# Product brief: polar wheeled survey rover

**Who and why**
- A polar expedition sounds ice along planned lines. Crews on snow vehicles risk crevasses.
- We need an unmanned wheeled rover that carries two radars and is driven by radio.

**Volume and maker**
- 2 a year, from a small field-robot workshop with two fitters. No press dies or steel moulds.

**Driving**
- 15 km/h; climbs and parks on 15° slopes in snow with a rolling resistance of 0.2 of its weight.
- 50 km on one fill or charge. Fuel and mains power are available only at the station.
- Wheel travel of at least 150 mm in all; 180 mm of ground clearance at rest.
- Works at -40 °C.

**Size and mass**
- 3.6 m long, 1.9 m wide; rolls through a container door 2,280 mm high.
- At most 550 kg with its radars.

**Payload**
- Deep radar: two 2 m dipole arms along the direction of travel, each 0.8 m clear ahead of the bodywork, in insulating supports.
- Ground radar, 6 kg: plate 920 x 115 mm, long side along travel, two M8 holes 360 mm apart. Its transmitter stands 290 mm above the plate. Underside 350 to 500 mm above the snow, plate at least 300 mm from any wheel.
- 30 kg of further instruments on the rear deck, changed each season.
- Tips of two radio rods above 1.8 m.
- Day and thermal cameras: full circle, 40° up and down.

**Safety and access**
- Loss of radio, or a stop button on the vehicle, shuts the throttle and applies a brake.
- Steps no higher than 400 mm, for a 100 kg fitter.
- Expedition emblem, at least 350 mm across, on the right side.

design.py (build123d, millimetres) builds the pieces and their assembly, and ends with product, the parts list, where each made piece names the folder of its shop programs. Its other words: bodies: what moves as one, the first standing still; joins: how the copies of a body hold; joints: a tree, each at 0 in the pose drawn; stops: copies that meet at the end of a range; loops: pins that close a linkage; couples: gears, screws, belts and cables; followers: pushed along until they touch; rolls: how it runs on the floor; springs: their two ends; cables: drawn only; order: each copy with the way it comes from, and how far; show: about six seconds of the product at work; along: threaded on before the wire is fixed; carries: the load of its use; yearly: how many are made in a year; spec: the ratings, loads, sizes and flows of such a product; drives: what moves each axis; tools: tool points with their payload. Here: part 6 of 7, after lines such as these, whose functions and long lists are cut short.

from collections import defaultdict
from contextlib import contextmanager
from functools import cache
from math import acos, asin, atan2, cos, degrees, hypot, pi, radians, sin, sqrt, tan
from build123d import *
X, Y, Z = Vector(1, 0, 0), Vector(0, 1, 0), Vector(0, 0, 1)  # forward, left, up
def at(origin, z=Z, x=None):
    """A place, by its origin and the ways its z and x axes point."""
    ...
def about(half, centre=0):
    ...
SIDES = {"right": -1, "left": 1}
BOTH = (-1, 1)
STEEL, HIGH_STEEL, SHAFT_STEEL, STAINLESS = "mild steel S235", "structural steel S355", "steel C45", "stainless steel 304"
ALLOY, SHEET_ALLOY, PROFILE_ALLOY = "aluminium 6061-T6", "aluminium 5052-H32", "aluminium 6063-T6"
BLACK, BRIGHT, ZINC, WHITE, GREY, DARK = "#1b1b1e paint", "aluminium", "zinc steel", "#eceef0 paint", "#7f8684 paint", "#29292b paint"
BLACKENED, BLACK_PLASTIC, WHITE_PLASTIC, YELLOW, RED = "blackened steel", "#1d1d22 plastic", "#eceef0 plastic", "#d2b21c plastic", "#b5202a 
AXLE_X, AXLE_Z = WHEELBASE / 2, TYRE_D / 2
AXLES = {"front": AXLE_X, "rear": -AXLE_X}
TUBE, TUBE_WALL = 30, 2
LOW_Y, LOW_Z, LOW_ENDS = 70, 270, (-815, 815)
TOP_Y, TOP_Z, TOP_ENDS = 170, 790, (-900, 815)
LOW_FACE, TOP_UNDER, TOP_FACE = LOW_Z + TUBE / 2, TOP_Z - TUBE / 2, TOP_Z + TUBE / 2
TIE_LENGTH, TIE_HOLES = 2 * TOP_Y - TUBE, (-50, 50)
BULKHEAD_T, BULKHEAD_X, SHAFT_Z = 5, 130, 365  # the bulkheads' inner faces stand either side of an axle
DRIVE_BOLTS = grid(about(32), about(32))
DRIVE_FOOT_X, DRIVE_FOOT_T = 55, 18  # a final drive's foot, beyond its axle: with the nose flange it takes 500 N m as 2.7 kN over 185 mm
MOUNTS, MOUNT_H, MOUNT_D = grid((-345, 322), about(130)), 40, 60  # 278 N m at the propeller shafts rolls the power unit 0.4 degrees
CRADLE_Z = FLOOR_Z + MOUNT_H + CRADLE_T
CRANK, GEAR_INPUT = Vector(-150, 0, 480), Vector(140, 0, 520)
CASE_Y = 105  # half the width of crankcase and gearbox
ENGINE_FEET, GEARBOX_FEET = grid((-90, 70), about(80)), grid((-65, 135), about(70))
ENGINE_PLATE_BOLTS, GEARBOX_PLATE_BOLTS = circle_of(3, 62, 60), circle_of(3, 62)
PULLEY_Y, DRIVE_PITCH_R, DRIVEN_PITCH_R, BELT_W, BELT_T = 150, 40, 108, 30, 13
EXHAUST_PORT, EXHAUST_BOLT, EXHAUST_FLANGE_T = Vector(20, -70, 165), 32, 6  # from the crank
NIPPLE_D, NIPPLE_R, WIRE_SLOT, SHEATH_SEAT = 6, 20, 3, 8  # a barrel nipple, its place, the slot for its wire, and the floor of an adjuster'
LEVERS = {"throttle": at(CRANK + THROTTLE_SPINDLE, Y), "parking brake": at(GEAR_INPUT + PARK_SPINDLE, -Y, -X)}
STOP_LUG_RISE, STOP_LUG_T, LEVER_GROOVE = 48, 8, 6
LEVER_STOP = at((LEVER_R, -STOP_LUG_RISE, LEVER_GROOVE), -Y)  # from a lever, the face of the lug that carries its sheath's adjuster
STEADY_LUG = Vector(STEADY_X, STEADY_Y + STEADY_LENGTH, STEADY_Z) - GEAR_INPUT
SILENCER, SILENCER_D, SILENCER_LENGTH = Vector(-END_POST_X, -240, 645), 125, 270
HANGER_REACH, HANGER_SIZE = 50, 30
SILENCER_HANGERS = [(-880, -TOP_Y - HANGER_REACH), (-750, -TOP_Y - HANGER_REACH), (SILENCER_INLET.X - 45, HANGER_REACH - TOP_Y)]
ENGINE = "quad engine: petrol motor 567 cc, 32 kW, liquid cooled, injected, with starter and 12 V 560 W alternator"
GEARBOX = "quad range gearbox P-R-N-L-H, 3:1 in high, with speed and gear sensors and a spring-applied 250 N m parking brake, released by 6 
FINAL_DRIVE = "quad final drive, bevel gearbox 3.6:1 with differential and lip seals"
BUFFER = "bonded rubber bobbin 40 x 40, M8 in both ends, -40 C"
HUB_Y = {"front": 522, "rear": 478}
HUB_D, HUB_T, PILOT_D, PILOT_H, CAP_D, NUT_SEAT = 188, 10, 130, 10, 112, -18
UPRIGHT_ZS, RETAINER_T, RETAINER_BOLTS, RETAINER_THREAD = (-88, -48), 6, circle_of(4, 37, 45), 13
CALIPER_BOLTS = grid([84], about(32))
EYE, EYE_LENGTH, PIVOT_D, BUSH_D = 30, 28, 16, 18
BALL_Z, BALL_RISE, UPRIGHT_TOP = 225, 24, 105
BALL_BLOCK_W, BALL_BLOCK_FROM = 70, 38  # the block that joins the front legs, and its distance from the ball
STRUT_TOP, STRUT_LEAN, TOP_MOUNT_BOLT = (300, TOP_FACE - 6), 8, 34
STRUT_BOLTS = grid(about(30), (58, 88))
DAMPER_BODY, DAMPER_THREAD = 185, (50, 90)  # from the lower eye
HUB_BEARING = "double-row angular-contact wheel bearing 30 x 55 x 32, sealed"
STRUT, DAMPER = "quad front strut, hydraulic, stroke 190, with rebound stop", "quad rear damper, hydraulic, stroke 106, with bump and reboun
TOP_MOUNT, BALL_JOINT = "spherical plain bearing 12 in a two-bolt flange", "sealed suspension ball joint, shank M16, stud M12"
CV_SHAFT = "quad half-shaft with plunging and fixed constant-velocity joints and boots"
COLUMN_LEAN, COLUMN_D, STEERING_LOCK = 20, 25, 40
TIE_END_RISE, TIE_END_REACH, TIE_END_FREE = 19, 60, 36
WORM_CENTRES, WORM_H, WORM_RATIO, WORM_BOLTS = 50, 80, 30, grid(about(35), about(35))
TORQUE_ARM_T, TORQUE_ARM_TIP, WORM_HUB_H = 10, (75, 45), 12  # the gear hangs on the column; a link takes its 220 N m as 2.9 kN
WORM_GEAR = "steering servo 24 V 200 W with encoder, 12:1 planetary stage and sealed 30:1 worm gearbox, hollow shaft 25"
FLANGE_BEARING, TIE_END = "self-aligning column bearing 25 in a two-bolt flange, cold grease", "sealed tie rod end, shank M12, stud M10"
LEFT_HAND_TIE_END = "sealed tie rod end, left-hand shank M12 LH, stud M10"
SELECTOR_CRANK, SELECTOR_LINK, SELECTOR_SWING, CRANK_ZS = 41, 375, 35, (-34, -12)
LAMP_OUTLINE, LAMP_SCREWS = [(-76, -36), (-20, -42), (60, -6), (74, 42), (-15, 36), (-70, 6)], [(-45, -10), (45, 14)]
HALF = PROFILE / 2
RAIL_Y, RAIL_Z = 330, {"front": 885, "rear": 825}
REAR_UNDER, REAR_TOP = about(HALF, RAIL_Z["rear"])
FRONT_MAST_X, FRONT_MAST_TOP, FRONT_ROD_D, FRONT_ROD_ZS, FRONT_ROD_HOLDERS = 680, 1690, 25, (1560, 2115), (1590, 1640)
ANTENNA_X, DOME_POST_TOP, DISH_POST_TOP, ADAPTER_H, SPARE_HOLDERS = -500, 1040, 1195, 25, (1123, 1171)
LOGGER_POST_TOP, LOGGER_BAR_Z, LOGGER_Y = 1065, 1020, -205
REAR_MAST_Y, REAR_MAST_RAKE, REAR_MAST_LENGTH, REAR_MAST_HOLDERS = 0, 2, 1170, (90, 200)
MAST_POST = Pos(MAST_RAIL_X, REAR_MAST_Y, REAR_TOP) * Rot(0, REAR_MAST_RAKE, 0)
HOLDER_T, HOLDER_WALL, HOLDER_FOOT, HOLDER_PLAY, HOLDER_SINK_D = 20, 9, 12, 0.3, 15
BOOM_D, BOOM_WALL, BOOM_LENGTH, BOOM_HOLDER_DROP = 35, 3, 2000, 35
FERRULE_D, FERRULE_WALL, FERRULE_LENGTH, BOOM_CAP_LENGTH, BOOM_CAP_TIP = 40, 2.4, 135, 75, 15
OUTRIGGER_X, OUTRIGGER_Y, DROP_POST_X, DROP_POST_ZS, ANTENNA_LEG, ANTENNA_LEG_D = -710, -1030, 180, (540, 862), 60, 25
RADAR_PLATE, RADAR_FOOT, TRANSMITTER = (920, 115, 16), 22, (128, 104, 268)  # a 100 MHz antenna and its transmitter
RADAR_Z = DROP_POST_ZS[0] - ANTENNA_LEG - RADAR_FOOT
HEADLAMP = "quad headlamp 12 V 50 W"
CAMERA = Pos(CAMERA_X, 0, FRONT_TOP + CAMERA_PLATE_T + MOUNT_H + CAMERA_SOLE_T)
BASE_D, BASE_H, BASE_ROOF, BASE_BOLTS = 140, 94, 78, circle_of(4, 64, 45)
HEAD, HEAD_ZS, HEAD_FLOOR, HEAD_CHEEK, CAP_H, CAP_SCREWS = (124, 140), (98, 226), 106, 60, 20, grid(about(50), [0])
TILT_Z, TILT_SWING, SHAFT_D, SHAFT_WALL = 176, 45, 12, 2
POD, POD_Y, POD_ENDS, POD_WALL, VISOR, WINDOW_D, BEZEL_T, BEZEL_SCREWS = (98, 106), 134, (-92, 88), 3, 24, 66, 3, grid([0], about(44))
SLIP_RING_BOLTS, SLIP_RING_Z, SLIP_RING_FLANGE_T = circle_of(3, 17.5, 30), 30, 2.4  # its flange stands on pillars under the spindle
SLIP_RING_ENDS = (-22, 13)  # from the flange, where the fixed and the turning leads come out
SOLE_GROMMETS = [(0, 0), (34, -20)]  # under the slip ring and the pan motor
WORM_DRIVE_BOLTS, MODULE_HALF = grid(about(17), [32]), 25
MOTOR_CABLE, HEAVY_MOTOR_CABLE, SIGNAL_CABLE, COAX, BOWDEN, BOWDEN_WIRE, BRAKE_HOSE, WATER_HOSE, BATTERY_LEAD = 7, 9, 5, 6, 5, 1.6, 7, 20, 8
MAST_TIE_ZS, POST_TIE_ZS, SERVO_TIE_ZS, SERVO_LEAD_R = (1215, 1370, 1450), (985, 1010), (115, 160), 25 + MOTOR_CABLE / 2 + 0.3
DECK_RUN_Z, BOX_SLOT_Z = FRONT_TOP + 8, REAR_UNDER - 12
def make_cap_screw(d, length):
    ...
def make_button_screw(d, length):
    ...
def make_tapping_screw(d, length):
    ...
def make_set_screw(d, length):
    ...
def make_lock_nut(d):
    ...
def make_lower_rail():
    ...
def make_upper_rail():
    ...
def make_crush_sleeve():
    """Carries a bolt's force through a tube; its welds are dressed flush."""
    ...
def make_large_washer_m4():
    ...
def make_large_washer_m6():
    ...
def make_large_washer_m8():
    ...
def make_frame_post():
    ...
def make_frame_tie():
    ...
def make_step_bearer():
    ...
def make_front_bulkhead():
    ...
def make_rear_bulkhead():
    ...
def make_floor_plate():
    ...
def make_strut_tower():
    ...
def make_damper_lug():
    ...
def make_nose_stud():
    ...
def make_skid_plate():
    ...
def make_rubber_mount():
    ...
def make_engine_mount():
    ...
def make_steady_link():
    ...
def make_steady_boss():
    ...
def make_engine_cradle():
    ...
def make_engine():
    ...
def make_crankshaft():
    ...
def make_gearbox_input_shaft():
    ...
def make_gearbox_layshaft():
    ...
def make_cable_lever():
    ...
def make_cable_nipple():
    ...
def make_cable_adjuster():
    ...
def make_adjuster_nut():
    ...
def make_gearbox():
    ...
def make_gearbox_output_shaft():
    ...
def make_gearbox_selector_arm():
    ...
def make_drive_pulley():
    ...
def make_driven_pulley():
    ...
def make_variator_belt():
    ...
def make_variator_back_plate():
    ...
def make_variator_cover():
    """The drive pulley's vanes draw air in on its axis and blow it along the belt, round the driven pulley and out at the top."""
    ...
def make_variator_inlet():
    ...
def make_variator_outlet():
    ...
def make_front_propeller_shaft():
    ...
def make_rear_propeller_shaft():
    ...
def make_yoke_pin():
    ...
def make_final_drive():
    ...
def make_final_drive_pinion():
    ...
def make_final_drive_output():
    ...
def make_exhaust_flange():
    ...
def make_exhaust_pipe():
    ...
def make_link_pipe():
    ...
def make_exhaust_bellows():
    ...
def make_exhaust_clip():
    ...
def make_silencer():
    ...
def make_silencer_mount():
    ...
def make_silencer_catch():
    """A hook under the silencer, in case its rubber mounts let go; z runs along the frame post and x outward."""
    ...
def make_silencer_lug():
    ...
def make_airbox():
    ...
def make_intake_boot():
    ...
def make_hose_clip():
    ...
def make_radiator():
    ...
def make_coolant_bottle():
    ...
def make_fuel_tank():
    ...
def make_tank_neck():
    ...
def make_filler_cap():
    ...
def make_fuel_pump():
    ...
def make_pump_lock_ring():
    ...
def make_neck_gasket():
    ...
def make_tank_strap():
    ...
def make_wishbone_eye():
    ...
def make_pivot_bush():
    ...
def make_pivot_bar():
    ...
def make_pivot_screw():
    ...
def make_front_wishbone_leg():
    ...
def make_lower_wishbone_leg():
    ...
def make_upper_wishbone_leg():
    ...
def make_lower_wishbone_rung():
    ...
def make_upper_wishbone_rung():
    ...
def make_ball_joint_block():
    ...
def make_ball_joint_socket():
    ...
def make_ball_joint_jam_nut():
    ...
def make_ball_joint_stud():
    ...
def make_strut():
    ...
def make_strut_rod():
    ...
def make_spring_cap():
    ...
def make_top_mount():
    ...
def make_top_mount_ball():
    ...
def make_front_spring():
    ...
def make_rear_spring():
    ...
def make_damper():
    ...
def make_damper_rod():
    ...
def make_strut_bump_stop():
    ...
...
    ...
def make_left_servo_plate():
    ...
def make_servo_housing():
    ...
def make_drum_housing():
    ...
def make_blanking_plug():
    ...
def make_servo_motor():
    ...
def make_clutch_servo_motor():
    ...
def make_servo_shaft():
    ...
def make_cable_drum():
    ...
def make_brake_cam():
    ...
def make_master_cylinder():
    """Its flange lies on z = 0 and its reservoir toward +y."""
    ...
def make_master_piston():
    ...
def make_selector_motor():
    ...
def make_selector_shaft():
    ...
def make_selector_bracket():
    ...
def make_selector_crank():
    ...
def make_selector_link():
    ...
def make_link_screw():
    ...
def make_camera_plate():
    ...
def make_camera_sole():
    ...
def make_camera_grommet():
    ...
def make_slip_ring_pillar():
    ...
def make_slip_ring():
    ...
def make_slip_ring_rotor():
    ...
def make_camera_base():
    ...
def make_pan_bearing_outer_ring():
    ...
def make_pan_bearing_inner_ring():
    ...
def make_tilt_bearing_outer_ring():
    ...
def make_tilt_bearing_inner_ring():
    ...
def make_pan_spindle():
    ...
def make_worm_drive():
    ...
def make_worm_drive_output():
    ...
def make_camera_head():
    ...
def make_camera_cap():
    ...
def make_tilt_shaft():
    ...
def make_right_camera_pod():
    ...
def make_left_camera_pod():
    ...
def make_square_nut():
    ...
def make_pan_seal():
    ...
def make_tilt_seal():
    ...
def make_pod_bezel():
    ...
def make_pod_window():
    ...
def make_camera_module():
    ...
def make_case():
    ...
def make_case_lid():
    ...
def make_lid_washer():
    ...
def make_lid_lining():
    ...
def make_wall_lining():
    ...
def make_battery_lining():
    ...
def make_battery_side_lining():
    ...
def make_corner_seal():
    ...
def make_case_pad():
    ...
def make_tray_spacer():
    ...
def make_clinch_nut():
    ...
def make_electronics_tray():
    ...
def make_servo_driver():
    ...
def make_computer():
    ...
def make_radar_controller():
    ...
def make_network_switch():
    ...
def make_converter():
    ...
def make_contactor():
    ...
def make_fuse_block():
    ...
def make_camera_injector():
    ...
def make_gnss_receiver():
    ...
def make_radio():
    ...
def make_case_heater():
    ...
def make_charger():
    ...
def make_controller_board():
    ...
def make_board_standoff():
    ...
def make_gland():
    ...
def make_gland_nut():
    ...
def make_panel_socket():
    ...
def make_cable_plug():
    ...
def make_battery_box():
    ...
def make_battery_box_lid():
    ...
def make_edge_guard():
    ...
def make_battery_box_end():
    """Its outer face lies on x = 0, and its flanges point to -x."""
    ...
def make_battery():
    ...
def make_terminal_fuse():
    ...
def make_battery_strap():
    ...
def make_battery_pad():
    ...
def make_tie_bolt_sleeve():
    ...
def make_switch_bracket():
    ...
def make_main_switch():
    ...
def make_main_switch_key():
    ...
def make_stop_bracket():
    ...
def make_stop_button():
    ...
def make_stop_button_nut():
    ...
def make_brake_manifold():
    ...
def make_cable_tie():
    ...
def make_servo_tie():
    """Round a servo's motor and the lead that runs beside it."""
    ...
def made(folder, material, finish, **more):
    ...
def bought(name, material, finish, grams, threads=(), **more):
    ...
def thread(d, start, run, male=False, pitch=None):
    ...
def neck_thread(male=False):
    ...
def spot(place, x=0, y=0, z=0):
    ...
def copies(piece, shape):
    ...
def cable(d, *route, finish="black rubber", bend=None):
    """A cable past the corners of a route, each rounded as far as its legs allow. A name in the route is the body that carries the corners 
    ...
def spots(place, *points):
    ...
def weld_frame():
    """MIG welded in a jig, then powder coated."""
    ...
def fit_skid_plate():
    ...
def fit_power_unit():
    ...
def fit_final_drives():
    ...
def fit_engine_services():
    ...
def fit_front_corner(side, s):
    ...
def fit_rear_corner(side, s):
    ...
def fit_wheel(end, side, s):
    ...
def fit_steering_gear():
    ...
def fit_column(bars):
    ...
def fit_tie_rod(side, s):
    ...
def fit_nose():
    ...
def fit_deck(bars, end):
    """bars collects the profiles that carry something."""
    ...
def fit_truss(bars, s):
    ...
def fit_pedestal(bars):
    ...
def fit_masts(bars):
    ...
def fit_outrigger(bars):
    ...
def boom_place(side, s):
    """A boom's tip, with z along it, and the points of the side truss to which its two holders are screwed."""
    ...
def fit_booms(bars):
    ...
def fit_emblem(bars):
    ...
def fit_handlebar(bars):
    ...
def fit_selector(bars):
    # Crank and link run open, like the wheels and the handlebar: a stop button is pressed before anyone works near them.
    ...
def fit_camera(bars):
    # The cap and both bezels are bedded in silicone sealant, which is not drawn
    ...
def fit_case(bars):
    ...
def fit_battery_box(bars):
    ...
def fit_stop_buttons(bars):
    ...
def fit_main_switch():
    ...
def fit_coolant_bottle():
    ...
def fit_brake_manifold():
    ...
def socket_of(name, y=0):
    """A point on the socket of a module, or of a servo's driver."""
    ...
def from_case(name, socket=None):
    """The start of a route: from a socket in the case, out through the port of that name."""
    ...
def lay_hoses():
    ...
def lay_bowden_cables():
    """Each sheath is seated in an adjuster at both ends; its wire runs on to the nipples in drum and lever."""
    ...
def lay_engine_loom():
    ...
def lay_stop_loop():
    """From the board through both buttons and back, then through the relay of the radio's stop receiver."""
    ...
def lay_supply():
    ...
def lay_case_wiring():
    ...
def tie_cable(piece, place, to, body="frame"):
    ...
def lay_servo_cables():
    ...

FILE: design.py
def lay_camera_cables():
    pan, tilt = "camera pan", "camera tilt"
    cable(SIGNAL_CABLE, *from_case("camera", socket_of("Camera injector", 5)), (-70, 112, DECK_RUN_Z), *spots(CAMERA, (-70, 112, -42), (-70, 0, -38), (0, 0, -38), (0, 0, SLIP_RING_Z + SLIP_RING_ENDS[0])))
    cable(SIGNAL_CABLE, pan, *spots(CAMERA, (0, 0, SLIP_RING_Z + SLIP_RING_ENDS[1]), (0, 0, TILT_Z - 30), (0, HEAD_CHEEK - 30, TILT_Z - 30)))
    cable(4, *from_case("camera pan", socket_of("Camera injector", 10)), (-70, 120, DECK_RUN_Z), *spots(CAMERA, (-62, 120, -42), (-62, SOLE_GROMMETS[1][1], -44), (*SOLE_GROMMETS[1], -44), (*SOLE_GROMMETS[1], BASE_ROOF - 28)))
    for s in BOTH:
        x, hole = 1.6 * s, -20 - 1.2 * s
        cable(2.4, pan, *spots(CAMERA, (20 * s, HEAD_CHEEK - 30, TILT_Z - 18), (20 * s, 10, TILT_Z - 18), (20 * s, 0, TILT_Z - 45)),
              tilt, *spots(CAMERA, (x, hole, TILT_Z - 45), (x, hole, TILT_Z - 8.5), (x, hole, TILT_Z), (x, s * (POD_Y - 25), TILT_Z)))
        pod = CAMERA * at((0, s * POD_Y, TILT_Z), X)
        cable(2, tilt, *spots(pod, (MODULE_HALF, 14, 40), (32, 14, 40), (32, 14, POD_ENDS[1] - BEZEL_T - 2)))  # to the window's heater


def lay_antenna_cables():
    for side, s in SIDES.items():
        tip = boom_place(side, s)[0]
        cable(COAX, *from_case(f"{side} boom", socket_of("Radar controller", 6 * s)), *spots(tip, (0, 0, -BOOM_LENGTH - 60), (0, 0, -BOOM_CAP_TIP)))
    x, rod = FRONT_MAST_X - HALF - COAX / 2 - 0.3, Vector(FRONT_MAST_X - HALF - HOLDER_FOOT - FRONT_ROD_D / 2, -RAIL_Y, FRONT_ROD_ZS[0] - 18)
    cable(COAX, *from_case("front antenna", socket_of("Radio", 0)), (-70, -272, DECK_RUN_Z), (x - 30, -272, DECK_RUN_Z), (x, -RAIL_Y, 1020), (x, -RAIL_Y, 1475), rod - Z * 25, rod)
    for z in MAST_TIE_ZS:
        tie_cable("Cable tie", Pos(FRONT_MAST_X, -RAIL_Y, z), "Front mast-1")
    for name, s, top, socket in (("dome", -1, DOME_POST_TOP + 18, socket_of("Radio", -25)), ("dish", 1, DISH_POST_TOP + 14, socket_of("GNSS receiver"))):
        end, beside = Vector(ANTENNA_X - 40, s * RAIL_Y, top + ADAPTER_H), x - FRONT_MAST_X + ANTENNA_X
        cable(COAX, *from_case(name, socket), (-745, s * 150, 1065), (-640, s * 300, 1065), (-600, end.Y, 935), (beside, end.Y, 935), (beside, end.Y, POST_TIE_ZS[0]), (beside, end.Y, end.Z - 55), end - Z * 20, end)
        for z in POST_TIE_ZS:
            tie_cable("Cable tie", Pos(ANTENNA_X, end.Y, z), f"{name.title()} post-1")
    foot = MAST_POST * Pos(0, HALF + HOLDER_FOOT + BOOM_D / 2, REAR_MAST_HOLDERS[0] - 48)
    cable(COAX, *from_case("rear antenna", socket_of("Radio", 15)), (-760, -90, 852), (-775, 40, 852), spot(foot, z=-35), foot.position)
    logger = spot(MAST_POST, 0, LOGGER_Y, LOGGER_BAR_Z - REAR_TOP) + Vector(HALF + 50, 0, -4)
    cable(SIGNAL_CABLE, *from_case("logger", socket_of("Computer", -40)), (-750, -90, 1055), logger + Vector(0, 25, 40), logger + Y * 25)
    for turn in (0, 180):  # feeds of the dipole's two arms
        arm = Pos(OUTRIGGER_X, OUTRIGGER_Y, RADAR_Z) * Rot(0, 0, turn) * Pos(TRANSMITTER[0] / 2 + 2, 0, 0)
        cable(3, *spots(arm, (0, 0, 12), (12, 0, 12), (12, 0, 0)))
    for k, x in enumerate((15, 50)):  # fibres to the radar
        start, plug, run = logger + Y * (-15 - 12 * k), Vector(OUTRIGGER_X + x, OUTRIGGER_Y, RADAR_Z + TRANSMITTER[2] + 22), OUTRIGGER_X - HALF - 3 - 5 * k
        cable(4, start, start + Z * 35, (start.X, -290, start.Z + 35), (run, -300, REAR_TOP + 25), (run, -420, REAR_TOP), (run, -860, REAR_UNDER), (run, -940, plug.Z + 30), plug + Z * 30, plug)


def over_a_ridge(end, angle):
    return {f"{end} {side} wishbone": angle for side in SIDES}


DECK = {}
weld_frame()
fit_main_switch()
fit_power_unit()
fit_final_drives()
fit_skid_plate()
fit_brake_manifold()
fit_steering_gear()
fit_engine_services()
fit_coolant_bottle()
fit_nose()
for side_name, sign in SIDES.items():
    fit_tie_rod(side_name, sign)
    fit_front_corner(side_name, sign)
    fit_rear_corner(side_name, sign)
for sign in BOTH:
    fit_truss(DECK, sign)
fit_deck(DECK, "rear")
fit_deck(DECK, "front")
fit_column(DECK)
fit_pedestal(DECK)
fit_handlebar(DECK)
fit_emblem(DECK)
fit_booms(DECK)
fit_selector(DECK)
fit_camera(DECK)
fit_outrigger(DECK)
fit_battery_box(DECK)
fit_stop_buttons(DECK)
fit_case(DECK)
fit_masts(DECK)
for axle_name in AXLES:
    for side_name, sign in SIDES.items():
        fit_wheel(axle_name, side_name, sign)
lay_hoses()
lay_bowden_cables()
lay_engine_loom()
lay_stop_loop()
lay_supply()
lay_case_wiring()
lay_servo_cables()
lay_camera_cables()
lay_antenna_cables()


if __name__ == "__main__":
    assembly = Compound(children=[
        *copies("Lower rail", make_lower_rail()),  # Lower rail
        *copies("Upper rail", make_upper_rail()),  # Upper rail
        *copies("Crush sleeve", make_crush_sleeve()),  # Crush sleeve
        *copies("Large washer M4", make_large_washer_m4()),  # Large washer M4
        *copies("Large washer M6", make_large_washer_m6()),  # Large washer M6
        *copies("Large washer M8", make_large_washer_m8()),  # Large washer M8
        *copies("Frame post", make_frame_post()),  # Frame post
        *copies("Frame tie", make_frame_tie()),  # Frame tie
        *copies("Step bearer", make_step_bearer()),  # Step bearer
        *copies("Front bulkhead", make_front_bulkhead()),  # Front bulkhead
        *copies("Rear bulkhead", make_rear_bulkhead()),  # Rear bulkhead
        *copies("Floor plate", make_floor_plate()),  # Floor plate
        *copies("Strut tower", make_strut_tower()),  # Strut tower
        *copies("Damper lug", make_damper_lug()),  # Damper lug
        *copies("Nose stud", make_nose_stud()),  # Nose stud
        *copies("Steady boss", make_steady_boss()),  # Steady boss
        *copies("Silencer lug", make_silencer_lug()),  # Silencer lug
        *copies("Skid plate", make_skid_plate()),  # Skid plate
        *copies("Rubber mount", make_rubber_mount()),  # Rubber mount
        *copies("Engine mount", make_engine_mount()),  # Engine mount
        *copies("Steady link", make_steady_link()),  # Steady link
        *copies("Engine cradle", make_engine_cradle()),  # Engine cradle
        *copies("Engine", make_engine()),  # Engine
        *copies("Crankshaft", make_crankshaft()),  # Crankshaft
        *copies("Gearbox input shaft", make_gearbox_input_shaft()),  # Gearbox input shaft
        *copies("Gearbox layshaft", make_gearbox_layshaft()),  # Gearbox layshaft
        *copies("Throttle lever", make_cable_lever()),  # Throttle lever
        *copies("Parking brake lever", make_cable_lever()),  # Parking brake lever
        *copies("Cable nipple", make_cable_nipple()),  # Cable nipple
        *copies("Cable adjuster", make_cable_adjuster()),  # Cable adjuster
        *copies("Adjuster nut", make_adjuster_nut()),  # Adjuster nut
        *copies("Gearbox", make_gearbox()),  # Gearbox
        *copies("Gearbox output shaft", make_gearbox_output_shaft()),  # Gearbox output shaft
        *copies("Gearbox selector arm", make_gearbox_selector_arm()),  # Gearbox selector arm
        *copies("Drive pulley", make_drive_pulley()),  # Drive pulley
        *copies("Driven pulley", make_driven_pulley()),  # Driven pulley
        *copies("Variator belt", make_variator_belt()),  # Variator belt
        *copies("Variator back plate", make_variator_back_plate()),  # Variator back plate
        *copies("Variator cover", make_variator_cover()),  # Variator cover
        *copies("Variator inlet", make_variator_inlet()),  # Variator inlet
        *copies("Variator outlet", make_variator_outlet()),  # Variator outlet
        *copies("Front propeller shaft", make_front_propeller_shaft()),  # Front propeller shaft
        *copies("Rear propeller shaft", make_rear_propeller_shaft()),  # Rear propeller shaft
        *copies("Yoke pin", make_yoke_pin()),  # Yoke pin
        *copies("Final drive", make_final_drive()),  # Final drive
        *copies("Final drive pinion", make_final_drive_pinion()),  # Final drive pinion
        *copies("Right drive output", make_final_drive_output()),  # Right drive output
        *copies("Left drive output", make_final_drive_output()),  # Left drive output
        *copies("Exhaust flange", make_exhaust_flange()),  # Exhaust flange
        *copies("Exhaust pipe", make_exhaust_pipe()),  # Exhaust pipe
        *copies("Link pipe", make_link_pipe()),  # Link pipe
        *copies("Exhaust bellows", make_exhaust_bellows()),  # Exhaust bellows
        *copies("Exhaust clip", make_exhaust_clip()),  # Exhaust clip
        *copies("Silencer", make_silencer()),  # Silencer
        *copies("Silencer mount", make_silencer_mount()),  # Silencer mount
        *copies("Silencer catch", make_silencer_catch()),  # Silencer catch
        *copies("Airbox", make_airbox()),  # Airbox
        *copies("Intake boot", make_intake_boot()),  # Intake boot
        *copies("Hose clip", make_hose_clip()),  # Hose clip
        *copies("Radiator", make_radiator()),  # Radiator
        *copies("Coolant bottle", make_coolant_bottle()),  # Coolant bottle
        *copies("Fuel tank", make_fuel_tank()),  # Fuel tank
        *copies("Tank neck", make_tank_neck()),  # Tank neck
        *copies("Filler cap", make_filler_cap()),  # Filler cap
        *copies("Fuel pump", make_fuel_pump()),  # Fuel pump
        *copies("Pump lock ring", make_pump_lock_ring()),  # Pump lock ring
        *copies("Neck gasket", make_neck_gasket()),  # Neck gasket
        *copies("Tank strap", make_tank_strap()),  # Tank strap
        *copies("Wishbone eye", make_wishbone_eye()),  # Wishbone eye
        *copies("Pivot bush", make_pivot_bush()),  # Pivot bush
        *copies("Pivot bar", make_pivot_bar()),  # Pivot bar
        *copies("Pivot screw", make_pivot_screw()),  # Pivot screw
        *copies("Front wishbone leg", make_front_wishbone_leg()),  # Front wishbone leg
        *copies("Lower wishbone leg", make_lower_wishbone_leg()),  # Lower wishbone leg
        *copies("Upper wishbone leg", make_upper_wishbone_leg()),  # Upper wishbone leg
        *copies("Lower wishbone rung", make_lower_wishbone_rung()),  # Lower wishbone rung
        *copies("Upper wishbone rung", make_upper_wishbone_rung()),  # Upper wishbone rung
        *copies("Ball joint block", make_ball_joint_block()),  # Ball joint block
        *copies("Ball joint socket", make_ball_joint_socket()),  # Ball joint socket
        *copies("Ball joint jam nut", make_ball_joint_jam_nut()),  # Ball joint jam nut
        *copies("Ball joint stud", make_ball_joint_stud()),  # Ball joint stud
        *copies("Strut", make_strut()),  # Strut
        *copies("Strut rod", make_strut_rod()),  # Strut rod

        *copies("Spring cap", make_spring_cap()),  # Spring cap
        *copies("Top mount", make_top_mount()),  # Top mount
        *copies("Top mount ball", make_top_mount_ball()),  # Top mount ball
        *copies("Front spring", make_front_spring()),  # Front spring
        *copies("Rear spring", make_rear_spring()),  # Rear spring
        *copies("Damper", make_damper()),  # Damper
        *copies("Damper rod", make_damper_rod()),  # Damper rod
        *copies("Strut bump stop", make_strut_bump_stop()),  # Strut bump stop
        *copies("Damper bump stop", make_damper_bump_stop()),  # Damper bump stop
        *copies("Preload ring", make_preload_ring()),  # Preload ring
        *copies("Inner joint cup", make_inner_joint_cup()),  # Inner joint cup
        *copies("Outer joint bell", make_outer_joint_bell()),  # Outer joint bell
        *copies("Joint slider", make_joint_slider()),  # Joint slider
        *copies("Joint cage", make_joint_cage()),  # Joint cage
        *copies("Front half shaft", make_front_half_shaft()),  # Front half shaft
        *copies("Rear half shaft", make_rear_half_shaft()),  # Rear half shaft
        *copies("Joint boot", make_joint_boot()),  # Joint boot
        *copies("Front upright", make_front_upright()),  # Front upright
        *copies("Rear upright", make_rear_upright()),  # Rear upright
        *copies("Hub bearing outer ring", make_hub_bearing_outer_ring()),  # Hub bearing outer ring
        *copies("Hub bearing inner ring", make_hub_bearing_inner_ring()),  # Hub bearing inner ring
        *copies("Bearing retainer", make_bearing_retainer()),  # Bearing retainer
        *copies("Front hub", make_hub()),  # Front hub
        *copies("Rear hub", make_hub()),  # Rear hub
        *copies("Wheel stud", make_wheel_stud()),  # Wheel stud
        *copies("Wheel nut", make_wheel_nut()),  # Wheel nut
        *copies("Hub washer", make_hub_washer()),  # Hub washer
        *copies("Hub cap", make_hub_cap()),  # Hub cap
        *copies("Brake disc", make_brake_disc()),  # Brake disc
        *copies("Caliper", make_caliper()),  # Caliper
        *copies("Shallow rim half", make_shallow_rim_half()),  # Shallow rim half
        *copies("Deep rim half", make_deep_rim_half()),  # Deep rim half
        *copies("Tyre valve", make_tyre_valve()),  # Tyre valve
        *copies("Rim rivet", make_rim_rivet()),  # Rim rivet
        *copies("Front tyre", make_front_tyre()),  # Front tyre
        *copies("Rear tyre", make_rear_tyre()),  # Rear tyre
        *copies("Column foot", make_column_foot()),  # Column foot
        *copies("Steering gear bracket", make_steering_gear_bracket()),  # Steering gear bracket
        *copies("Torque arm", make_torque_arm()),  # Torque arm
        *copies("Column bearing", make_column_bearing()),  # Column bearing
        *copies("Column bearing ring", make_column_bearing_ring()),  # Column bearing ring
        *copies("Steering gear", make_steering_gear()),  # Steering gear
        *copies("Steering worm wheel", make_steering_worm_wheel()),  # Steering worm wheel
        *copies("Steering worm", make_steering_worm()),  # Steering worm
        *copies("Steering column", make_steering_column()),  # Steering column
        *copies("Column key", make_column_key()),  # Column key
        *copies("Column head", make_column_head()),  # Column head
        *copies("Pitman arm", make_pitman_arm()),  # Pitman arm
        *copies("Pitman hub", make_pitman_hub()),  # Pitman hub
        *copies("Steering arm", make_steering_arm()),  # Steering arm
        *copies("Tie rod", make_tie_rod()),  # Tie rod
        *copies("Tie rod jam nut", make_tie_rod_jam_nut()),  # Tie rod jam nut
        *copies("Tie rod socket", make_tie_rod_socket()),  # Tie rod socket
        *copies("Tie rod stud", make_tie_rod_stud()),  # Tie rod stud
        *copies("Inner tie rod jam nut", make_tie_rod_jam_nut()),  # Inner tie rod jam nut
        *copies("Inner tie rod socket", make_tie_rod_socket()),  # Inner tie rod socket
        *copies("Inner tie rod stud", make_tie_rod_stud()),  # Inner tie rod stud
        *copies("Nose", make_nose()),  # Nose
        *copies("Left headlamp", make_left_headlamp()),  # Left headlamp
        *copies("Right headlamp", make_right_headlamp()),  # Right headlamp
        *copies("Reflector", make_reflector()),  # Reflector
        *copies("Splash guard", make_splash_guard()),  # Splash guard
        *copies("Front rail", make_front_rail()),  # Front rail
        *copies("Rear rail", make_rear_rail()),  # Rear rail
        *copies("Cross rail", make_cross_rail()),  # Cross rail
        *copies("Spine bearer", make_spine_bearer()),  # Spine bearer
        *copies("Front beam", make_front_beam()),  # Front beam
        *copies("Front truss post", make_front_truss_post()),  # Front truss post
        *copies("Rear truss post", make_rear_truss_post()),  # Rear truss post
        *copies("Long brace", make_long_brace()),  # Long brace
        *copies("Short brace", make_short_brace()),  # Short brace
        *copies("Spine rail", make_spine_rail()),  # Spine rail
        *copies("Pedestal post", make_pedestal_post()),  # Pedestal post
        *copies("Pedestal rail", make_pedestal_rail()),  # Pedestal rail
        *copies("Pedestal tie", make_pedestal_tie()),  # Pedestal tie
        *copies("Front mast", make_front_mast()),  # Front mast
        *copies("Dome post", make_dome_post()),  # Dome post
        *copies("Dish post", make_dish_post()),  # Dish post
        *copies("Logger post", make_logger_post()),  # Logger post
        *copies("Logger bar", make_logger_bar()),  # Logger bar
        *copies("Outrigger arm", make_outrigger_arm()),  # Outrigger arm
        *copies("Outrigger bearer", make_outrigger_bearer()),  # Outrigger bearer
        *copies("Splice plate", make_splice_plate()),  # Splice plate
        *copies("Outrigger bar", make_outrigger_bar()),  # Outrigger bar
        *copies("Drop post", make_drop_post()),  # Drop post
        *copies("Slot nut", make_slot_nut()),  # Slot nut
        *copies("Profile washer", make_large_washer_m8()),  # Profile washer
        *copies("Gusset", make_gusset()),  # Gusset
        *copies("Brace strap", make_brace_strap()),  # Brace strap
        *copies("Step plate", make_step_plate()),  # Step plate
        *copies("Deck spacer", make_deck_spacer()),  # Deck spacer
        *copies("Antenna leg", make_antenna_leg()),  # Antenna leg
        *copies("Spine riser", make_spine_riser()),  # Spine riser
        *copies("Side cover", make_side_cover()),  # Side cover
        *copies("Rear valance", make_rear_valance()),  # Rear valance
        *copies("Emblem disc", make_emblem_disc()),  # Emblem disc
        *copies("Rod holder", make_rod_holder()),  # Rod holder
        *copies("Mast holder", make_mast_holder()),  # Mast holder
        *copies("Boom holder", make_boom_holder()),  # Boom holder
        *copies("Front antenna", make_front_antenna()),  # Front antenna
        *copies("Rear antenna", make_rear_antenna()),  # Rear antenna
        *copies("Antenna adapter", make_antenna_adapter()),  # Antenna adapter
        *copies("Dome antenna", make_dome_antenna()),  # Dome antenna
        *copies("Dish antenna", make_dish_antenna()),  # Dish antenna
        *copies("Boom", make_boom()),  # Boom
        *copies("Boom ferrule", make_boom_ferrule()),  # Boom ferrule
        *copies("Boom cap", make_boom_cap()),  # Boom cap
        *copies("Radar antenna", make_radar_antenna()),  # Radar antenna
        *copies("Radar transmitter", make_radar_transmitter()),  # Radar transmitter
        *copies("Radar battery", make_radar_battery()),  # Radar battery
        *copies("Radar logger", make_radar_logger()),  # Radar logger
        *copies("Logger cradle", make_logger_cradle()),  # Logger cradle
        *copies("Upper bearing bracket", make_upper_bearing_bracket()),  # Upper bearing bracket
        *copies("Handlebar", make_handlebar()),  # Handlebar
        *copies("Grip", make_grip()),  # Grip
        *copies("Bar clamp half", make_bar_clamp_half()),  # Bar clamp half
        *copies("Encoder bridge", make_encoder_bridge()),  # Encoder bridge
        *copies("Steering encoder", make_steering_encoder()),  # Steering encoder
        *copies("Steering encoder shaft", make_steering_encoder_shaft()),  # Steering encoder shaft
        *copies("Bridge pin", make_bridge_pin()),  # Bridge pin
        *copies("Encoder coupling", make_encoder_coupling()),  # Encoder coupling
        *copies("Encoder arm", make_encoder_arm()),  # Encoder arm
        *copies("Gauge stalk", make_gauge_stalk()),  # Gauge stalk
        *copies("Gauge", make_gauge()),  # Gauge
        *copies("Right servo plate", make_right_servo_plate()),  # Right servo plate
        *copies("Left servo plate", make_left_servo_plate()),  # Left servo plate
        *copies("Servo housing", make_servo_housing()),  # Servo housing
        *copies("Drum housing", make_drum_housing()),  # Drum housing
        *copies("Blanking plug", make_blanking_plug()),  # Blanking plug
        *copies("Servo motor", make_servo_motor()),  # Servo motor
        *copies("Servo shaft", make_servo_shaft()),  # Servo shaft
        *copies("Clutch servo motor", make_clutch_servo_motor()),  # Clutch servo motor
        *copies("Clutch servo shaft", make_servo_shaft()),  # Clutch servo shaft
        *copies("Cable drum", make_cable_drum()),  # Cable drum
        *copies("Brake cam", make_brake_cam()),  # Brake cam
        *copies("Master cylinder", make_master_cylinder()),  # Master cylinder
        *copies("Master piston", make_master_piston()),  # Master piston
        *copies("Selector motor", make_selector_motor()),  # Selector motor
        *copies("Selector shaft", make_selector_shaft()),  # Selector shaft
        *copies("Selector bracket", make_selector_bracket()),  # Selector bracket
        *copies("Selector crank", make_selector_crank()),  # Selector crank
        *copies("Selector link", make_selector_link()),  # Selector link
        *copies("Link screw", make_link_screw()),  # Link screw
        *copies("Camera plate", make_camera_plate()),  # Camera plate
        *copies("Camera sole", make_camera_sole()),  # Camera sole
        *copies("Camera grommet", make_camera_grommet()),  # Camera grommet
        *copies("Slip ring pillar", make_slip_ring_pillar()),  # Slip ring pillar
        *copies("Slip ring", make_slip_ring()),  # Slip ring
        *copies("Slip ring rotor", make_slip_ring_rotor()),  # Slip ring rotor
        *copies("Camera base", make_camera_base()),  # Camera base
        *copies("Pan bearing outer ring", make_pan_bearing_outer_ring()),  # Pan bearing outer ring
        *copies("Pan bearing inner ring", make_pan_bearing_inner_ring()),  # Pan bearing inner ring
        *copies("Tilt bearing outer ring", make_tilt_bearing_outer_ring()),  # Tilt bearing outer ring
        *copies("Tilt bearing inner ring", make_tilt_bearing_inner_ring()),  # Tilt bearing inner ring
        *copies("Pan spindle", make_pan_spindle()),  # Pan spindle
        *copies("Worm drive", make_worm_drive()),  # Worm drive
        *copies("Worm drive output", make_worm_drive_output()),  # Worm drive output
        *copies("Camera head", make_camera_head()),  # Camera head
        *copies("Camera cap", make_camera_cap()),  # Camera cap
        *copies("Tilt shaft", make_tilt_shaft()),  # Tilt shaft
        *copies("Right camera pod", make_right_camera_pod()),  # Right camera pod
        *copies("Left camera pod", make_left_camera_pod()),  # Left camera pod
        *copies("Square nut", make_square_nut()),  # Square nut
        *copies("Pan seal", make_pan_seal()),  # Pan seal
        *copies("Tilt seal", make_tilt_seal()),  # Tilt seal
        *copies("Pod bezel", make_pod_bezel()),  # Pod bezel
        *copies("Pod window", make_pod_window()),  # Pod window
        *copies("Thermal window", make_pod_window()),  # Thermal window
        *copies("Daylight camera", make_camera_module()),  # Daylight camera
        *copies("Thermal camera", make_camera_module()),  # Thermal camera
        *copies("Case", make_case()),  # Case
        *copies("Case lid", make_case_lid()),  # Case lid
        *copies("Lid washer", make_lid_washer()),  # Lid washer
        *copies("Lid lining", make_lid_lining()),  # Lid lining
        *copies("Wall lining", make_wall_lining()),  # Wall lining
        *copies("Battery lining", make_battery_lining()),  # Battery lining
        *copies("Battery side lining", make_battery_side_lining()),  # Battery side lining
        *copies("Corner seal", make_corner_seal()),  # Corner seal
        *copies("Case pad", make_case_pad()),  # Case pad
        *copies("Tray spacer", make_tray_spacer()),  # Tray spacer
        *copies("Clinch nut", make_clinch_nut()),  # Clinch nut
        *copies("Electronics tray", make_electronics_tray()),  # Electronics tray
        *copies("Servo driver", make_servo_driver()),  # Servo driver
        *copies("Computer", make_computer()),  # Computer
        *copies("Radar controller", make_radar_controller()),  # Radar controller
        *copies("Network switch", make_network_switch()),  # Network switch
        *copies("Converter", make_converter()),  # Converter
        *copies("Contactor", make_contactor()),  # Contactor
        *copies("Fuse block", make_fuse_block()),  # Fuse block
        *copies("Camera injector", make_camera_injector()),  # Camera injector
        *copies("GNSS receiver", make_gnss_receiver()),  # GNSS receiver
        *copies("Radio", make_radio()),  # Radio
        *copies("Case heater", make_case_heater()),  # Case heater
        *copies("Charger", make_charger()),  # Charger
        *copies("Controller board", make_controller_board()),  # Controller board
        *copies("Board standoff", make_board_standoff()),  # Board standoff
        *copies("Gland", make_gland()),  # Gland
        *copies("Gland nut", make_gland_nut()),  # Gland nut
        *copies("Panel socket", make_panel_socket()),  # Panel socket
        *copies("Cable plug", make_cable_plug()),  # Cable plug
        *copies("Coaxial socket", make_panel_socket()),  # Coaxial socket
        *copies("Coaxial plug", make_cable_plug()),  # Coaxial plug
        *copies("Battery box", make_battery_box()),  # Battery box
        *copies("Battery box lid", make_battery_box_lid()),  # Battery box lid
        *copies("Edge guard", make_edge_guard()),  # Edge guard
        *copies("Battery box back", make_battery_box_end()),  # Battery box back
        *copies("Battery box front", make_battery_box_end()),  # Battery box front
        *copies("Battery", make_battery()),  # Battery
        *copies("Supply fuse", make_terminal_fuse()),  # Supply fuse
        *copies("Starter fuse", make_terminal_fuse()),  # Starter fuse
        *copies("Battery strap", make_battery_strap()),  # Battery strap
        *copies("Battery pad", make_battery_pad()),  # Battery pad
        *copies("Tie bolt sleeve", make_tie_bolt_sleeve()),  # Tie bolt sleeve
        *copies("Stop bracket", make_stop_bracket()),  # Stop bracket
        *copies("Switch bracket", make_switch_bracket()),  # Switch bracket
        *copies("Main switch", make_main_switch()),  # Main switch
        *copies("Main switch key", make_main_switch_key()),  # Main switch key
        *copies("Stop button", make_stop_button()),  # Stop button
        *copies("Stop button nut", make_stop_button_nut()),  # Stop button nut
        *copies("Brake manifold", make_brake_manifold()),  # Brake manifold
        *copies("Cable tie", make_cable_tie()),  # Cable tie
        *copies("Servo tie", make_servo_tie()),  # Servo tie
        *copies("Button screw M4x8", make_button_screw(4, 8)),  # Button screw M4x8
        *copies("Button screw M4x20", make_button_screw(4, 20)),  # Button screw M4x20
        *copies("Button screw M4x25", make_button_screw(4, 25)),  # Button screw M4x25
        *copies("Button screw M4x30", make_button_screw(4, 30)),  # Button screw M4x30
        *copies("Button screw M5x8", make_button_screw(5, 8)),  # Button screw M5x8
        *copies("Button screw M5x10", make_button_screw(5, 10)),  # Button screw M5x10
        *copies("Button screw M5x12", make_button_screw(5, 12)),  # Button screw M5x12
        *copies("Button screw M5x16", make_button_screw(5, 16)),  # Button screw M5x16
        *copies("Button screw M6x12", make_button_screw(6, 12)),  # Button screw M6x12
        *copies("Button screw M6x16", make_button_screw(6, 16)),  # Button screw M6x16
        *copies("Button screw M6x25", make_button_screw(6, 25)),  # Button screw M6x25
        *copies("Button screw M6x40", make_button_screw(6, 40)),  # Button screw M6x40
        *copies("Button screw M6x45", make_button_screw(6, 45)),  # Button screw M6x45
        *copies("Button screw M8x14", make_button_screw(8, 14)),  # Button screw M8x14
        *copies("Button screw M8x16", make_button_screw(8, 16)),  # Button screw M8x16
        *copies("Button screw M8x20", make_button_screw(8, 20)),  # Button screw M8x20
        *copies("Button screw M8x30", make_button_screw(8, 30)),  # Button screw M8x30
        *copies("Button screw M8x45", make_button_screw(8, 45)),  # Button screw M8x45
        *copies("Button screw M8x50", make_button_screw(8, 50)),  # Button screw M8x50
        *copies("Button screw M8x55", make_button_screw(8, 55)),  # Button screw M8x55
        *copies("Button screw M8x60", make_button_screw(8, 60)),  # Button screw M8x60
        *copies("Button screw M8x65", make_button_screw(8, 65)),  # Button screw M8x65
        *copies("Button screw M10x25", make_button_screw(10, 25)),  # Button screw M10x25
        *copies("Cap screw M3x8", make_cap_screw(3, 8)),  # Cap screw M3x8
        *copies("Cap screw M4x6", make_cap_screw(4, 6)),  # Cap screw M4x6
        *copies("Cap screw M4x8", make_cap_screw(4, 8)),  # Cap screw M4x8
        *copies("Cap screw M4x16", make_cap_screw(4, 16)),  # Cap screw M4x16
        *copies("Cap screw M5x20", make_cap_screw(5, 20)),  # Cap screw M5x20
        *copies("Cap screw M6x20", make_cap_screw(6, 20)),  # Cap screw M6x20
        *copies("Cap screw M6x40", make_cap_screw(6, 40)),  # Cap screw M6x40
        *copies("Cap screw M6x45", make_cap_screw(6, 45)),  # Cap screw M6x45
        *copies("Cap screw M6x60", make_cap_screw(6, 60)),  # Cap screw M6x60
        *copies("Cap screw M8x16", make_cap_screw(8, 16)),  # Cap screw M8x16
        *copies("Cap screw M8x20", make_cap_screw(8, 20)),  # Cap screw M8x20
        *copies("Cap screw M8x25", make_cap_screw(8, 25)),  # Cap screw M8x25
        *copies("Cap screw M8x40", make_cap_screw(8, 40)),  # Cap screw M8x40
        *copies("Cap screw M8x50", make_cap_screw(8, 50)),  # Cap screw M8x50
        *copies("Cap screw M8x55", make_cap_screw(8, 55)),  # Cap screw M8x55
        *copies("Cap screw M8x75", make_cap_screw(8, 75)),  # Cap screw M8x75
        *copies("Cap screw M8x80", make_cap_screw(8, 80)),  # Cap screw M8x80
        *copies("Cap screw M8x100", make_cap_screw(8, 100)),  # Cap screw M8x100
        *copies("Cap screw M8x120", make_cap_screw(8, 120)),  # Cap screw M8x120
        *copies("Cap screw M8x200", make_cap_screw(8, 200)),  # Cap screw M8x200
        *copies("Cap screw M10x16", make_cap_screw(10, 16)),  # Cap screw M10x16
        *copies("Cap screw M10x25", make_cap_screw(10, 25)),  # Cap screw M10x25
        *copies("Cap screw M10x30", make_cap_screw(10, 30)),  # Cap screw M10x30
        *copies("Cap screw M10x35", make_cap_screw(10, 35)),  # Cap screw M10x35
        *copies("Cap screw M10x40", make_cap_screw(10, 40)),  # Cap screw M10x40
        *copies("Cap screw M10x50", make_cap_screw(10, 50)),  # Cap screw M10x50
        *copies("Cap screw M12x35", make_cap_screw(12, 35)),  # Cap screw M12x35
        *copies("Lock nut M6", make_lock_nut(6)),  # Lock nut M6
        *copies("Lock nut M8", make_lock_nut(8)),  # Lock nut M8
        *copies("Lock nut M10", make_lock_nut(10)),  # Lock nut M10
        *copies("Lock nut M12", make_lock_nut(12)),  # Lock nut M12
        *copies("Lock nut M16", make_lock_nut(16)),  # Lock nut M16
        *copies("Set screw M4x5", make_set_screw(4, 5)),  # Set screw M4x5
        *copies("Set screw M4x8", make_set_screw(4, 8)),  # Set screw M4x8
        *copies("Set screw M5x8", make_set_screw(5, 8)),  # Set screw M5x8
        *copies("Set screw M6x6", make_set_screw(6, 6)),  # Set screw M6x6
        *copies("Set screw M6x10", make_set_screw(6, 10)),  # Set screw M6x10
        *copies("Set screw M6x12", make_set_screw(6, 12)),  # Set screw M6x12
        *copies("Set screw M8x12", make_set_screw(8, 12)),  # Set screw M8x12
        *copies("Tapping screw 3.5x13", make_tapping_screw(3.5, 13)),  # Tapping screw 3.5x13
    ])

product = {
    "name": "Polar ice-survey rover",
    "yearly": 2,
    "pieces": {
        "Lower rail": made("lower_rail", STEEL, BLACK),
        "Upper rail": made("upper_rail", HIGH_STEEL, BLACK),
        "Crush sleeve": made("crush_sleeve", STEEL, BLACK),
        "Large washer M4": bought("large washer M4, ISO 7093", STEEL, BLACKENED, 0.8),
        "Large washer M6": bought("large washer M6, ISO 7093", STEEL, BLACKENED, 2.8),
        "Large washer M8": bought("large washer M8, ISO 7093", STEEL, BLACKENED, 6.2),
        "Frame post": made("frame_post", STEEL, BLACK),
        "Frame tie": made("frame_tie", STEEL, BLACK),
        "Step bearer": made("step_bearer", STEEL, BLACK),
        "Front bulkhead": made("front_bulkhead", HIGH_STEEL, BLACK),
        "Rear bulkhead": made("rear_bulkhead", HIGH_STEEL, BLACK),
        "Floor plate": made("floor_plate", HIGH_STEEL, BLACK),
        "Strut tower": made("strut_tower", HIGH_STEEL, BLACK),
        "Damper lug": made("damper_lug", HIGH_STEEL, BLACK),
        "Nose stud": made("nose_stud", STEEL, BLACK),
        "Steady boss": made("steady_boss", STEEL, BLACK),
        "Silencer lug": made("silencer_lug", HIGH_STEEL, BLACK),
        "Skid plate": made("skid_plate", "PP", BLACK_PLASTIC),
        "Rubber mount": bought(BUFFER, "rubber NR", "black rubber", 95, [thread(8, (0, 0, 0), Z * 10), thread(8, (0, 0, MOUNT_H), Z * -10)]),
        "Engine mount": bought("bonded rubber bobbin 60 x 40, 70 Shore A, 550 N/mm, M10 in both ends, -40 C", "rubber NR", "black rubber", 240, [thread(10, (0, 0, 0), Z * 12), thread(10, (0, 0, MOUNT_H), Z * -12)]),
        "Steady link": bought("torque link, 175 between centres, with two bonded bushes 10 x 20 of 2000 N/mm", STEEL, BLACK, 330),
        "Engine cradle": made("engine_cradle", HIGH_STEEL, BLACK),
        "Engine": bought(ENGINE, "aluminium A380", DARK, 41000, [*[thread(10, (x, y, CRADLE_Z - CRANK.Z), Z * 22) for x, y in ENGINE_FEET], *[thread(6, (x, CASE_Y, z), Y * -14) for x, z in ENGINE_PLATE_BOLTS], *[thread(8, EXHAUST_PORT + Z * z, Y * 18) for z in about(EXHAUST_BOLT)], thread(6, (LEVERS["throttle"] * LEVER_STOP).position - CRANK, Z * -STOP_LUG_T)]),
        "Crankshaft": bought(ENGINE, "alloy steel 42CrMo4", "bright steel", 6500, [thread(10, Z * (PULLEY_Y + 44), Z * -22)]),
        "Gearbox input shaft": bought(GEARBOX, "alloy steel 42CrMo4", "bright steel", 1300, [thread(10, Z * (PULLEY_Y + 44), Z * -22)]),
        "Gearbox layshaft": bought(GEARBOX, "alloy steel 42CrMo4", "bright steel", 3200),
        "Throttle lever": bought(ENGINE, "zinc steel", ZINC, 60),
        "Parking brake lever": bought(GEARBOX, "zinc steel", ZINC, 60),
        "Cable nipple": bought("barrel nipple 6 x 8, soldered on the wire of a Bowden cable", "brass C360", "brass", 1.9),
        "Cable adjuster": bought("Bowden cable adjuster M6 x 20, for a 5 mm sheath", "brass C360", "chrome", 7, [thread(6, (0, 0, SHEATH_SEAT - 2), Z * -20, male=True)]),
        "Adjuster nut": {"bought": "ISO4035 M6"},
        "Gearbox": bought(GEARBOX, "aluminium A380", DARK, 19000, [*[thread(10, (x, y, CRADLE_Z - GEAR_INPUT.Z), Z * 22) for x, y in GEARBOX_FEET], *[thread(6, (x, CASE_Y, z), Y * -14) for x, z in GEARBOX_PLATE_BOLTS], thread(10, STEADY_LUG, X * -22), thread(6, (LEVERS["parking brake"] * LEVER_STOP).position - GEAR_INPUT, Z * -STOP_LUG_T)]),
        "Gearbox output shaft": bought(GEARBOX, "alloy steel 42CrMo4", "bright steel", 1750),
        "Gearbox selector arm": bought(GEARBOX, "zinc steel", ZINC, 180, [thread(8, (SELECTOR_CRANK, 0, CRANK_ZS[0]), Z * 14)]),
        "Drive pulley": bought("quad variator drive clutch 180 mm, with centrifugal weights and fan vanes", "aluminium A380", BRIGHT, 4300),
        "Driven pulley": bought("quad variator driven clutch 250 mm, with spring and torque cam", "aluminium A380", BRIGHT, 4100),
        "Variator belt": bought("cogged variator V-belt 30 x 13, 1070 inside", "rubber CR", "black rubber", 480),
        "Variator back plate": made("variator_back_plate", SHEET_ALLOY, BLACK),
        "Variator cover": made("variator_cover", "HDPE", BLACK_PLASTIC),
        "Variator inlet": bought("push-in air vent with snow gauze, for an 80 mm hole", "rubber EPDM", "black rubber", 20),
        "Variator outlet": bought("push-in air duct elbow for a 60 mm hole", "rubber EPDM", "black rubber", 75),
        "Front propeller shaft": bought("quad propeller shaft, front, two universal joints and a slip yoke", "steel C45", BLACK, 1300),
        "Rear propeller shaft": bought("quad propeller shaft, rear, two universal joints and a slip yoke", "steel C45", BLACK, 2400),
        "Yoke pin": bought("coiled spring pin 6 x 32, ISO 8748", "spring steel", BLACKENED, 4.5),
        "Final drive": bought(FINAL_DRIVE, "aluminium A380", DARK, 6600, [*[thread(8, (BULKHEAD_X, y, z), X * -16) for y, z in DRIVE_BOLTS], *[thread(8, (-DRIVE_FOOT_X, y, LOW_FACE - SHAFT_Z), Z * DRIVE_FOOT_T) for y in about(LOW_Y)]]),
        "Final drive pinion": bought(FINAL_DRIVE, "case-hardening steel 16MnCr5", "bright steel", 680),
        "Right drive output": bought(FINAL_DRIVE, "case-hardening steel 16MnCr5", "bright steel", 900),
        "Left drive output": bought(FINAL_DRIVE, "case-hardening steel 16MnCr5", "bright steel", 900),
        "Exhaust flange": made("exhaust_flange", STAINLESS, DARK),
        "Exhaust pipe": made("exhaust_pipe", STAINLESS, DARK),
        "Link pipe": made("link_pipe", STAINLESS, DARK),
        "Exhaust bellows": bought("weld-on braided exhaust bellows 32 x 120", STAINLESS, "stainless steel", 260),
        "Exhaust clip": bought("exhaust band clip 44 x 14", STAINLESS, "stainless steel", 35),
        "Silencer": bought("quad silencer 125 x 270 with spark arrester, heat shields and stainless tube hangers, slit inlet 32 with graphite sleeve", STEEL, "#4b2f29 paint", 4400, [thread(8, Vector(x, y, TOP_UNDER - HANGER_SIZE) - SILENCER, Z * -14) for x, y in SILENCER_HANGERS]),
        "Silencer mount": bought("bonded silicone bobbin 30 x 30, M8 stud and M8 hole, -55 to 200 C", "silicone", "black rubber", 45, [thread(8, (0, 0, 0), Z * -10), thread(8, (0, 0, -HANGER_SIZE), Z * -12, male=True)]),
        "Silencer catch": made("silencer_catch", HIGH_STEEL, BLACK),
        "Airbox": bought("quad airbox with foam filter, outlet 44", "PP", BLACK_PLASTIC, 1700, [thread(6, (0, y, 0), Z * -14) for y in TIE_HOLES]),
        "Intake boot": bought("intake bellows hose 44 x 88", "rubber EPDM", "black rubber", 55),
        "Hose clip": bought("worm-drive hose clip 40 to 60 x 9, DIN 3017", STAINLESS, "stainless steel", 18),
        "Radiator": bought("quad radiator 210 x 330 with fan 12 V 80 W and 0.9 bar pressure cap, filled", "aluminium 3003-H14", BLACK, 4800, [*[thread(6, (0, y, TOP_Z - SHAFT_Z), X * 14) for y in TIE_HOLES], *[thread(8, (-TUBE, y, z), X * 16) for y, z in DRIVE_BOLTS[1::2]]]),
        "Coolant bottle": bought("coolant overflow bottle 0.5 l with vented cap and dip tube", "PP", BLACK_PLASTIC, 110),
        "Fuel tank": made("fuel_tank", "HDPE", BLACK_PLASTIC),
        "Tank neck": bought("spin-weld tank neck S50 x 4", "HDPE", BLACK_PLASTIC, 23, [neck_thread(male=True)]),
        "Filler cap": bought("fuel cap S50 x 4 with vent and roll-over valve", "PA6", BLACK_PLASTIC, 40, [neck_thread()]),
        "Fuel pump": bought("in-tank fuel pump 12 V 4 A, 3 bar, with flange and level sender", "acetal (POM)", BLACK_PLASTIC, 440),
        "Pump lock ring": bought("fuel pump lock ring S50 x 4", "PA6", BLACK_PLASTIC, 28, [neck_thread()]),
        "Neck gasket": bought("flat fuel gasket 30 x 45 x 2.5, low-temperature compound, -45 C", "rubber NBR", "black rubber", 2.7),
        "Tank strap": made("tank_strap", STEEL, BLACK),
        "Wishbone eye": made("wishbone_eye", STEEL, BLACK),
        "Pivot bush": bought("flanged plain bush 16 x 18 x 17, flange 24, plastic", "filled pa6 with solid lubricant", "dark grey plastic", 1.6),
        "Pivot bar": made("pivot_bar", STAINLESS, "stainless steel"),
        "Pivot screw": bought("shoulder screw 16 x 30, M12, ISO 7379, 12.9", "alloy steel 42CrMo4", BLACKENED, 95, [thread(12, (0, 0, 0), Z * -18, male=True)]),
        "Front wishbone leg": made("front_wishbone_leg", HIGH_STEEL, BLACK),
        "Lower wishbone leg": made("lower_wishbone_leg", HIGH_STEEL, BLACK),
        "Upper wishbone leg": made("upper_wishbone_leg", HIGH_STEEL, BLACK),
        "Lower wishbone rung": made("lower_wishbone_rung", HIGH_STEEL, BLACK),
        "Upper wishbone rung": made("upper_wishbone_rung", HIGH_STEEL, BLACK),
        "Ball joint block": made("ball_joint_block", STEEL, BLACK),
        "Ball joint socket": bought(BALL_JOINT, "zinc steel", ZINC, 170, [thread(16, (0, -22, 0), Y * (22 - BALL_BLOCK_FROM - EYE), male=True)]),
        "Ball joint jam nut": {"bought": "ISO4035 M16"},
        "Ball joint stud": bought(BALL_JOINT, "alloy steel 42CrMo4", ZINC, 80, [thread(12, (0, 0, BALL_RISE), Z * 20, male=True)]),
        "Strut": bought(STRUT, STEEL, BLACK, 2300, [thread(8, (x, HUB_Y["front"] + UPRIGHT_ZS[0] - STRUT_TOP[0], AXLE_Z + z - STRUT_TOP[1]), Y * -14) for x, z in STRUT_BOLTS]),
        "Strut rod": bought(STRUT, "hardened shaft steel", "chrome", 700, [thread(12, (0, 0, 8), Z * 18, male=True)]),
        "Spring cap": made("spring_cap", ALLOY, BLACK),
        "Top mount": bought(TOP_MOUNT, "zinc steel", BLACKENED, 210, [thread(8, (x, 0, 6), Z * -12) for x in about(TOP_MOUNT_BOLT)]),
        "Top mount ball": bought(TOP_MOUNT, "bearing steel 100Cr6", "chrome", 30),
        "Front spring": made("front_spring", "spring steel", BLACK),
        "Rear spring": made("rear_spring", "spring steel", BLACK),
        "Damper": bought(DAMPER, STEEL, BLACK, 1100, [thread(48, Z * DAMPER_THREAD[0], Z * (DAMPER_THREAD[1] - DAMPER_THREAD[0]), male=True, pitch=1.5)]),
        "Damper rod": bought(DAMPER, "hardened shaft steel", BLACK, 500),
        "Strut bump stop": bought("rubber bump stop 42 x 38 for a 20 mm rod", "rubber NR", "black rubber", 38),
        "Damper bump stop": bought(DAMPER, "rubber NR", "black rubber", 30),
        "Preload ring": bought("coil-over spring seat ring M48 x 1.5", ALLOY, BLACK, 130, [thread(48, (0, 0, -10), Z * 16, pitch=1.5)]),
        "Inner joint cup": bought(CV_SHAFT, "steel C45", BLACK, 560),
        "Outer joint bell": bought(CV_SHAFT, "steel C45", BLACK, 620, [thread(16, (0, 0, NUT_SEAT - 2), Z * 26, male=True)]),
        "Joint slider": bought(CV_SHAFT, "bearing steel 100Cr6", "bright steel", 45),
        "Joint cage": bought(CV_SHAFT, "bearing steel 100Cr6", "bright steel", 75),
        "Front half shaft": bought(CV_SHAFT, "alloy steel 42CrMo4", BLACK, 1200),
        "Rear half shaft": bought(CV_SHAFT, "alloy steel 42CrMo4", BLACK, 1100),
        "Joint boot": bought(CV_SHAFT, "rubber CR", "black rubber", 70),
        "Front upright": made("front_upright", ALLOY, DARK),

        "Rear upright": made("rear_upright", ALLOY, DARK),
        "Hub bearing outer ring": bought(HUB_BEARING, "bearing steel 100Cr6", "bright steel", 190),
        "Hub bearing inner ring": bought(HUB_BEARING, "bearing steel 100Cr6", "bright steel", 100),
        "Bearing retainer": made("bearing_retainer", HIGH_STEEL, BLACK),
        "Front hub": made("hub", SHAFT_STEEL, "#b4b7ba paint"),
        "Rear hub": made("hub", SHAFT_STEEL, "#3a3a3d paint"),
        "Wheel stud": bought("knurled wheel stud M10 x 1.25 x 30", "bolt steel 23MnB4", BLACKENED, 24, [thread(10, (0, 0, 2), Z * 18, male=True, pitch=1.25)]),
        "Wheel nut": bought("flanged wheel nut M10 x 1.25", "bolt steel 23MnB4", BLACKENED, 14, [thread(10, (0, 0, 0), Z * 11, pitch=1.25)]),
        "Hub washer": {"bought": "ISO7089 M16"},
        "Hub cap": bought("push-in rubber hub cap for a 112 bore", "rubber EPDM", "black rubber", 75),
        "Brake disc": made("brake_disc", "stainless steel 420", "stainless steel"),
        "Caliper": bought("hydraulic brake caliper, 32 mm piston, for a 190 x 4 disc", "aluminium A356", DARK, 850, [thread(8, (x, y, UPRIGHT_ZS[1] + RETAINER_T), Z * 11) for x, y in CALIPER_BOLTS]),
        "Shallow rim half": made("shallow_rim_half", HIGH_STEEL, BLACK),
        "Deep rim half": made("deep_rim_half", HIGH_STEEL, BLACK),
        "Tyre valve": bought("inner tube's rubber valve stem TR13, with cap", "rubber EPDM", "black rubber", 9),
        "Rim rivet": {"bought": "RIVET 8x5", "finish": ZINC},
        "Front tyre": bought("quad tyre 25 x 8-12 with inner tube, 155 kg", "rubber NR", "#1c1c1e rubber", 6600),
        "Rear tyre": bought("quad tyre 25 x 10-12 with inner tube, 190 kg", "rubber NR", "#1c1c1e rubber", 8200),
        "Column foot": made("column_foot", HIGH_STEEL, BLACK),
        "Steering gear bracket": made("steering_gear_bracket", STEEL, BLACK),
        "Torque arm": made("torque_arm", STEEL, BLACK),
        "Column bearing": bought(FLANGE_BEARING, "cast iron", BLACK, 535),
        "Column bearing ring": bought(FLANGE_BEARING, "bearing steel 100Cr6", "bright steel", 86, [thread(6, (0, COLUMN_D / 2, 31), Y * 4.3)]),
        "Steering gear": bought(WORM_GEAR, "aluminium A380", DARK, 5200, [thread(8, (x, y, 0), Z * 16) for x, y in WORM_BOLTS]),
        "Steering worm wheel": bought(WORM_GEAR, "phosphor bronze", "bronze", 980, [thread(6, (0, COLUMN_D / 2, WORM_H + WORM_HUB_H / 2), Y * 7.2)]),
        "Steering worm": bought(WORM_GEAR, "case-hardening steel 16MnCr5", "bright steel", 250),
        "Steering column": made("steering_column", HIGH_STEEL, BLACK),
        "Column key": bought("round-ended key 8 x 7 x 50", SHAFT_STEEL, "bright steel", 21),
        "Column head": made("column_head", HIGH_STEEL, BLACK),
        "Pitman arm": made("pitman_arm", HIGH_STEEL, BLACK),
        "Pitman hub": made("pitman_hub", HIGH_STEEL, BLACK),
        "Steering arm": made("steering_arm", HIGH_STEEL, BLACK),
        "Tie rod": made("tie_rod", SHAFT_STEEL, BLACKENED),
        "Tie rod jam nut": {"bought": "ISO4035 M12"},
        "Tie rod socket": bought(TIE_END, "zinc steel", ZINC, 90, [thread(12, (0, -18, 0), Y * (18 - TIE_END_REACH), male=True)]),
        "Tie rod stud": bought(TIE_END, "alloy steel 42CrMo4", ZINC, 45, [thread(10, (0, 0, TIE_END_RISE + 6), Z * 16, male=True)]),
        "Inner tie rod jam nut": bought("left-hand thin nut M12 LH, DIN 439", "zinc steel", ZINC, 9, [{**thread(12, (0, 0, 0), Z * 6), "hand": "left"}]),
        "Inner tie rod socket": bought(LEFT_HAND_TIE_END, "zinc steel", ZINC, 90, [{**thread(12, (0, -18, 0), Y * (18 - TIE_END_REACH), male=True), "hand": "left"}]),
        "Inner tie rod stud": bought(LEFT_HAND_TIE_END, "alloy steel 42CrMo4", ZINC, 45, [thread(10, (0, 0, TIE_END_RISE + 6), Z * 16, male=True)]),
        "Nose": made("nose", "ASA", BLACK_PLASTIC),
        "Left headlamp": bought(HEADLAMP + ", left", "PC", "#aab4c2 plastic", 210, [thread(5, (u, v, 0), Z * 9) for u, v in LAMP_SCREWS]),
        "Right headlamp": bought(HEADLAMP + ", right", "PC", "#aab4c2 plastic", 210, [thread(5, (-u, v, 0), Z * 9) for u, v in LAMP_SCREWS]),
        "Reflector": bought("round reflector 28, self-adhesive", "acrylic", "white plastic", 4),
        "Splash guard": made("splash_guard", "PP", BLACK_PLASTIC),
        "Front rail": made("front_rail", PROFILE_ALLOY, BRIGHT),
        "Rear rail": made("rear_rail", PROFILE_ALLOY, BRIGHT),
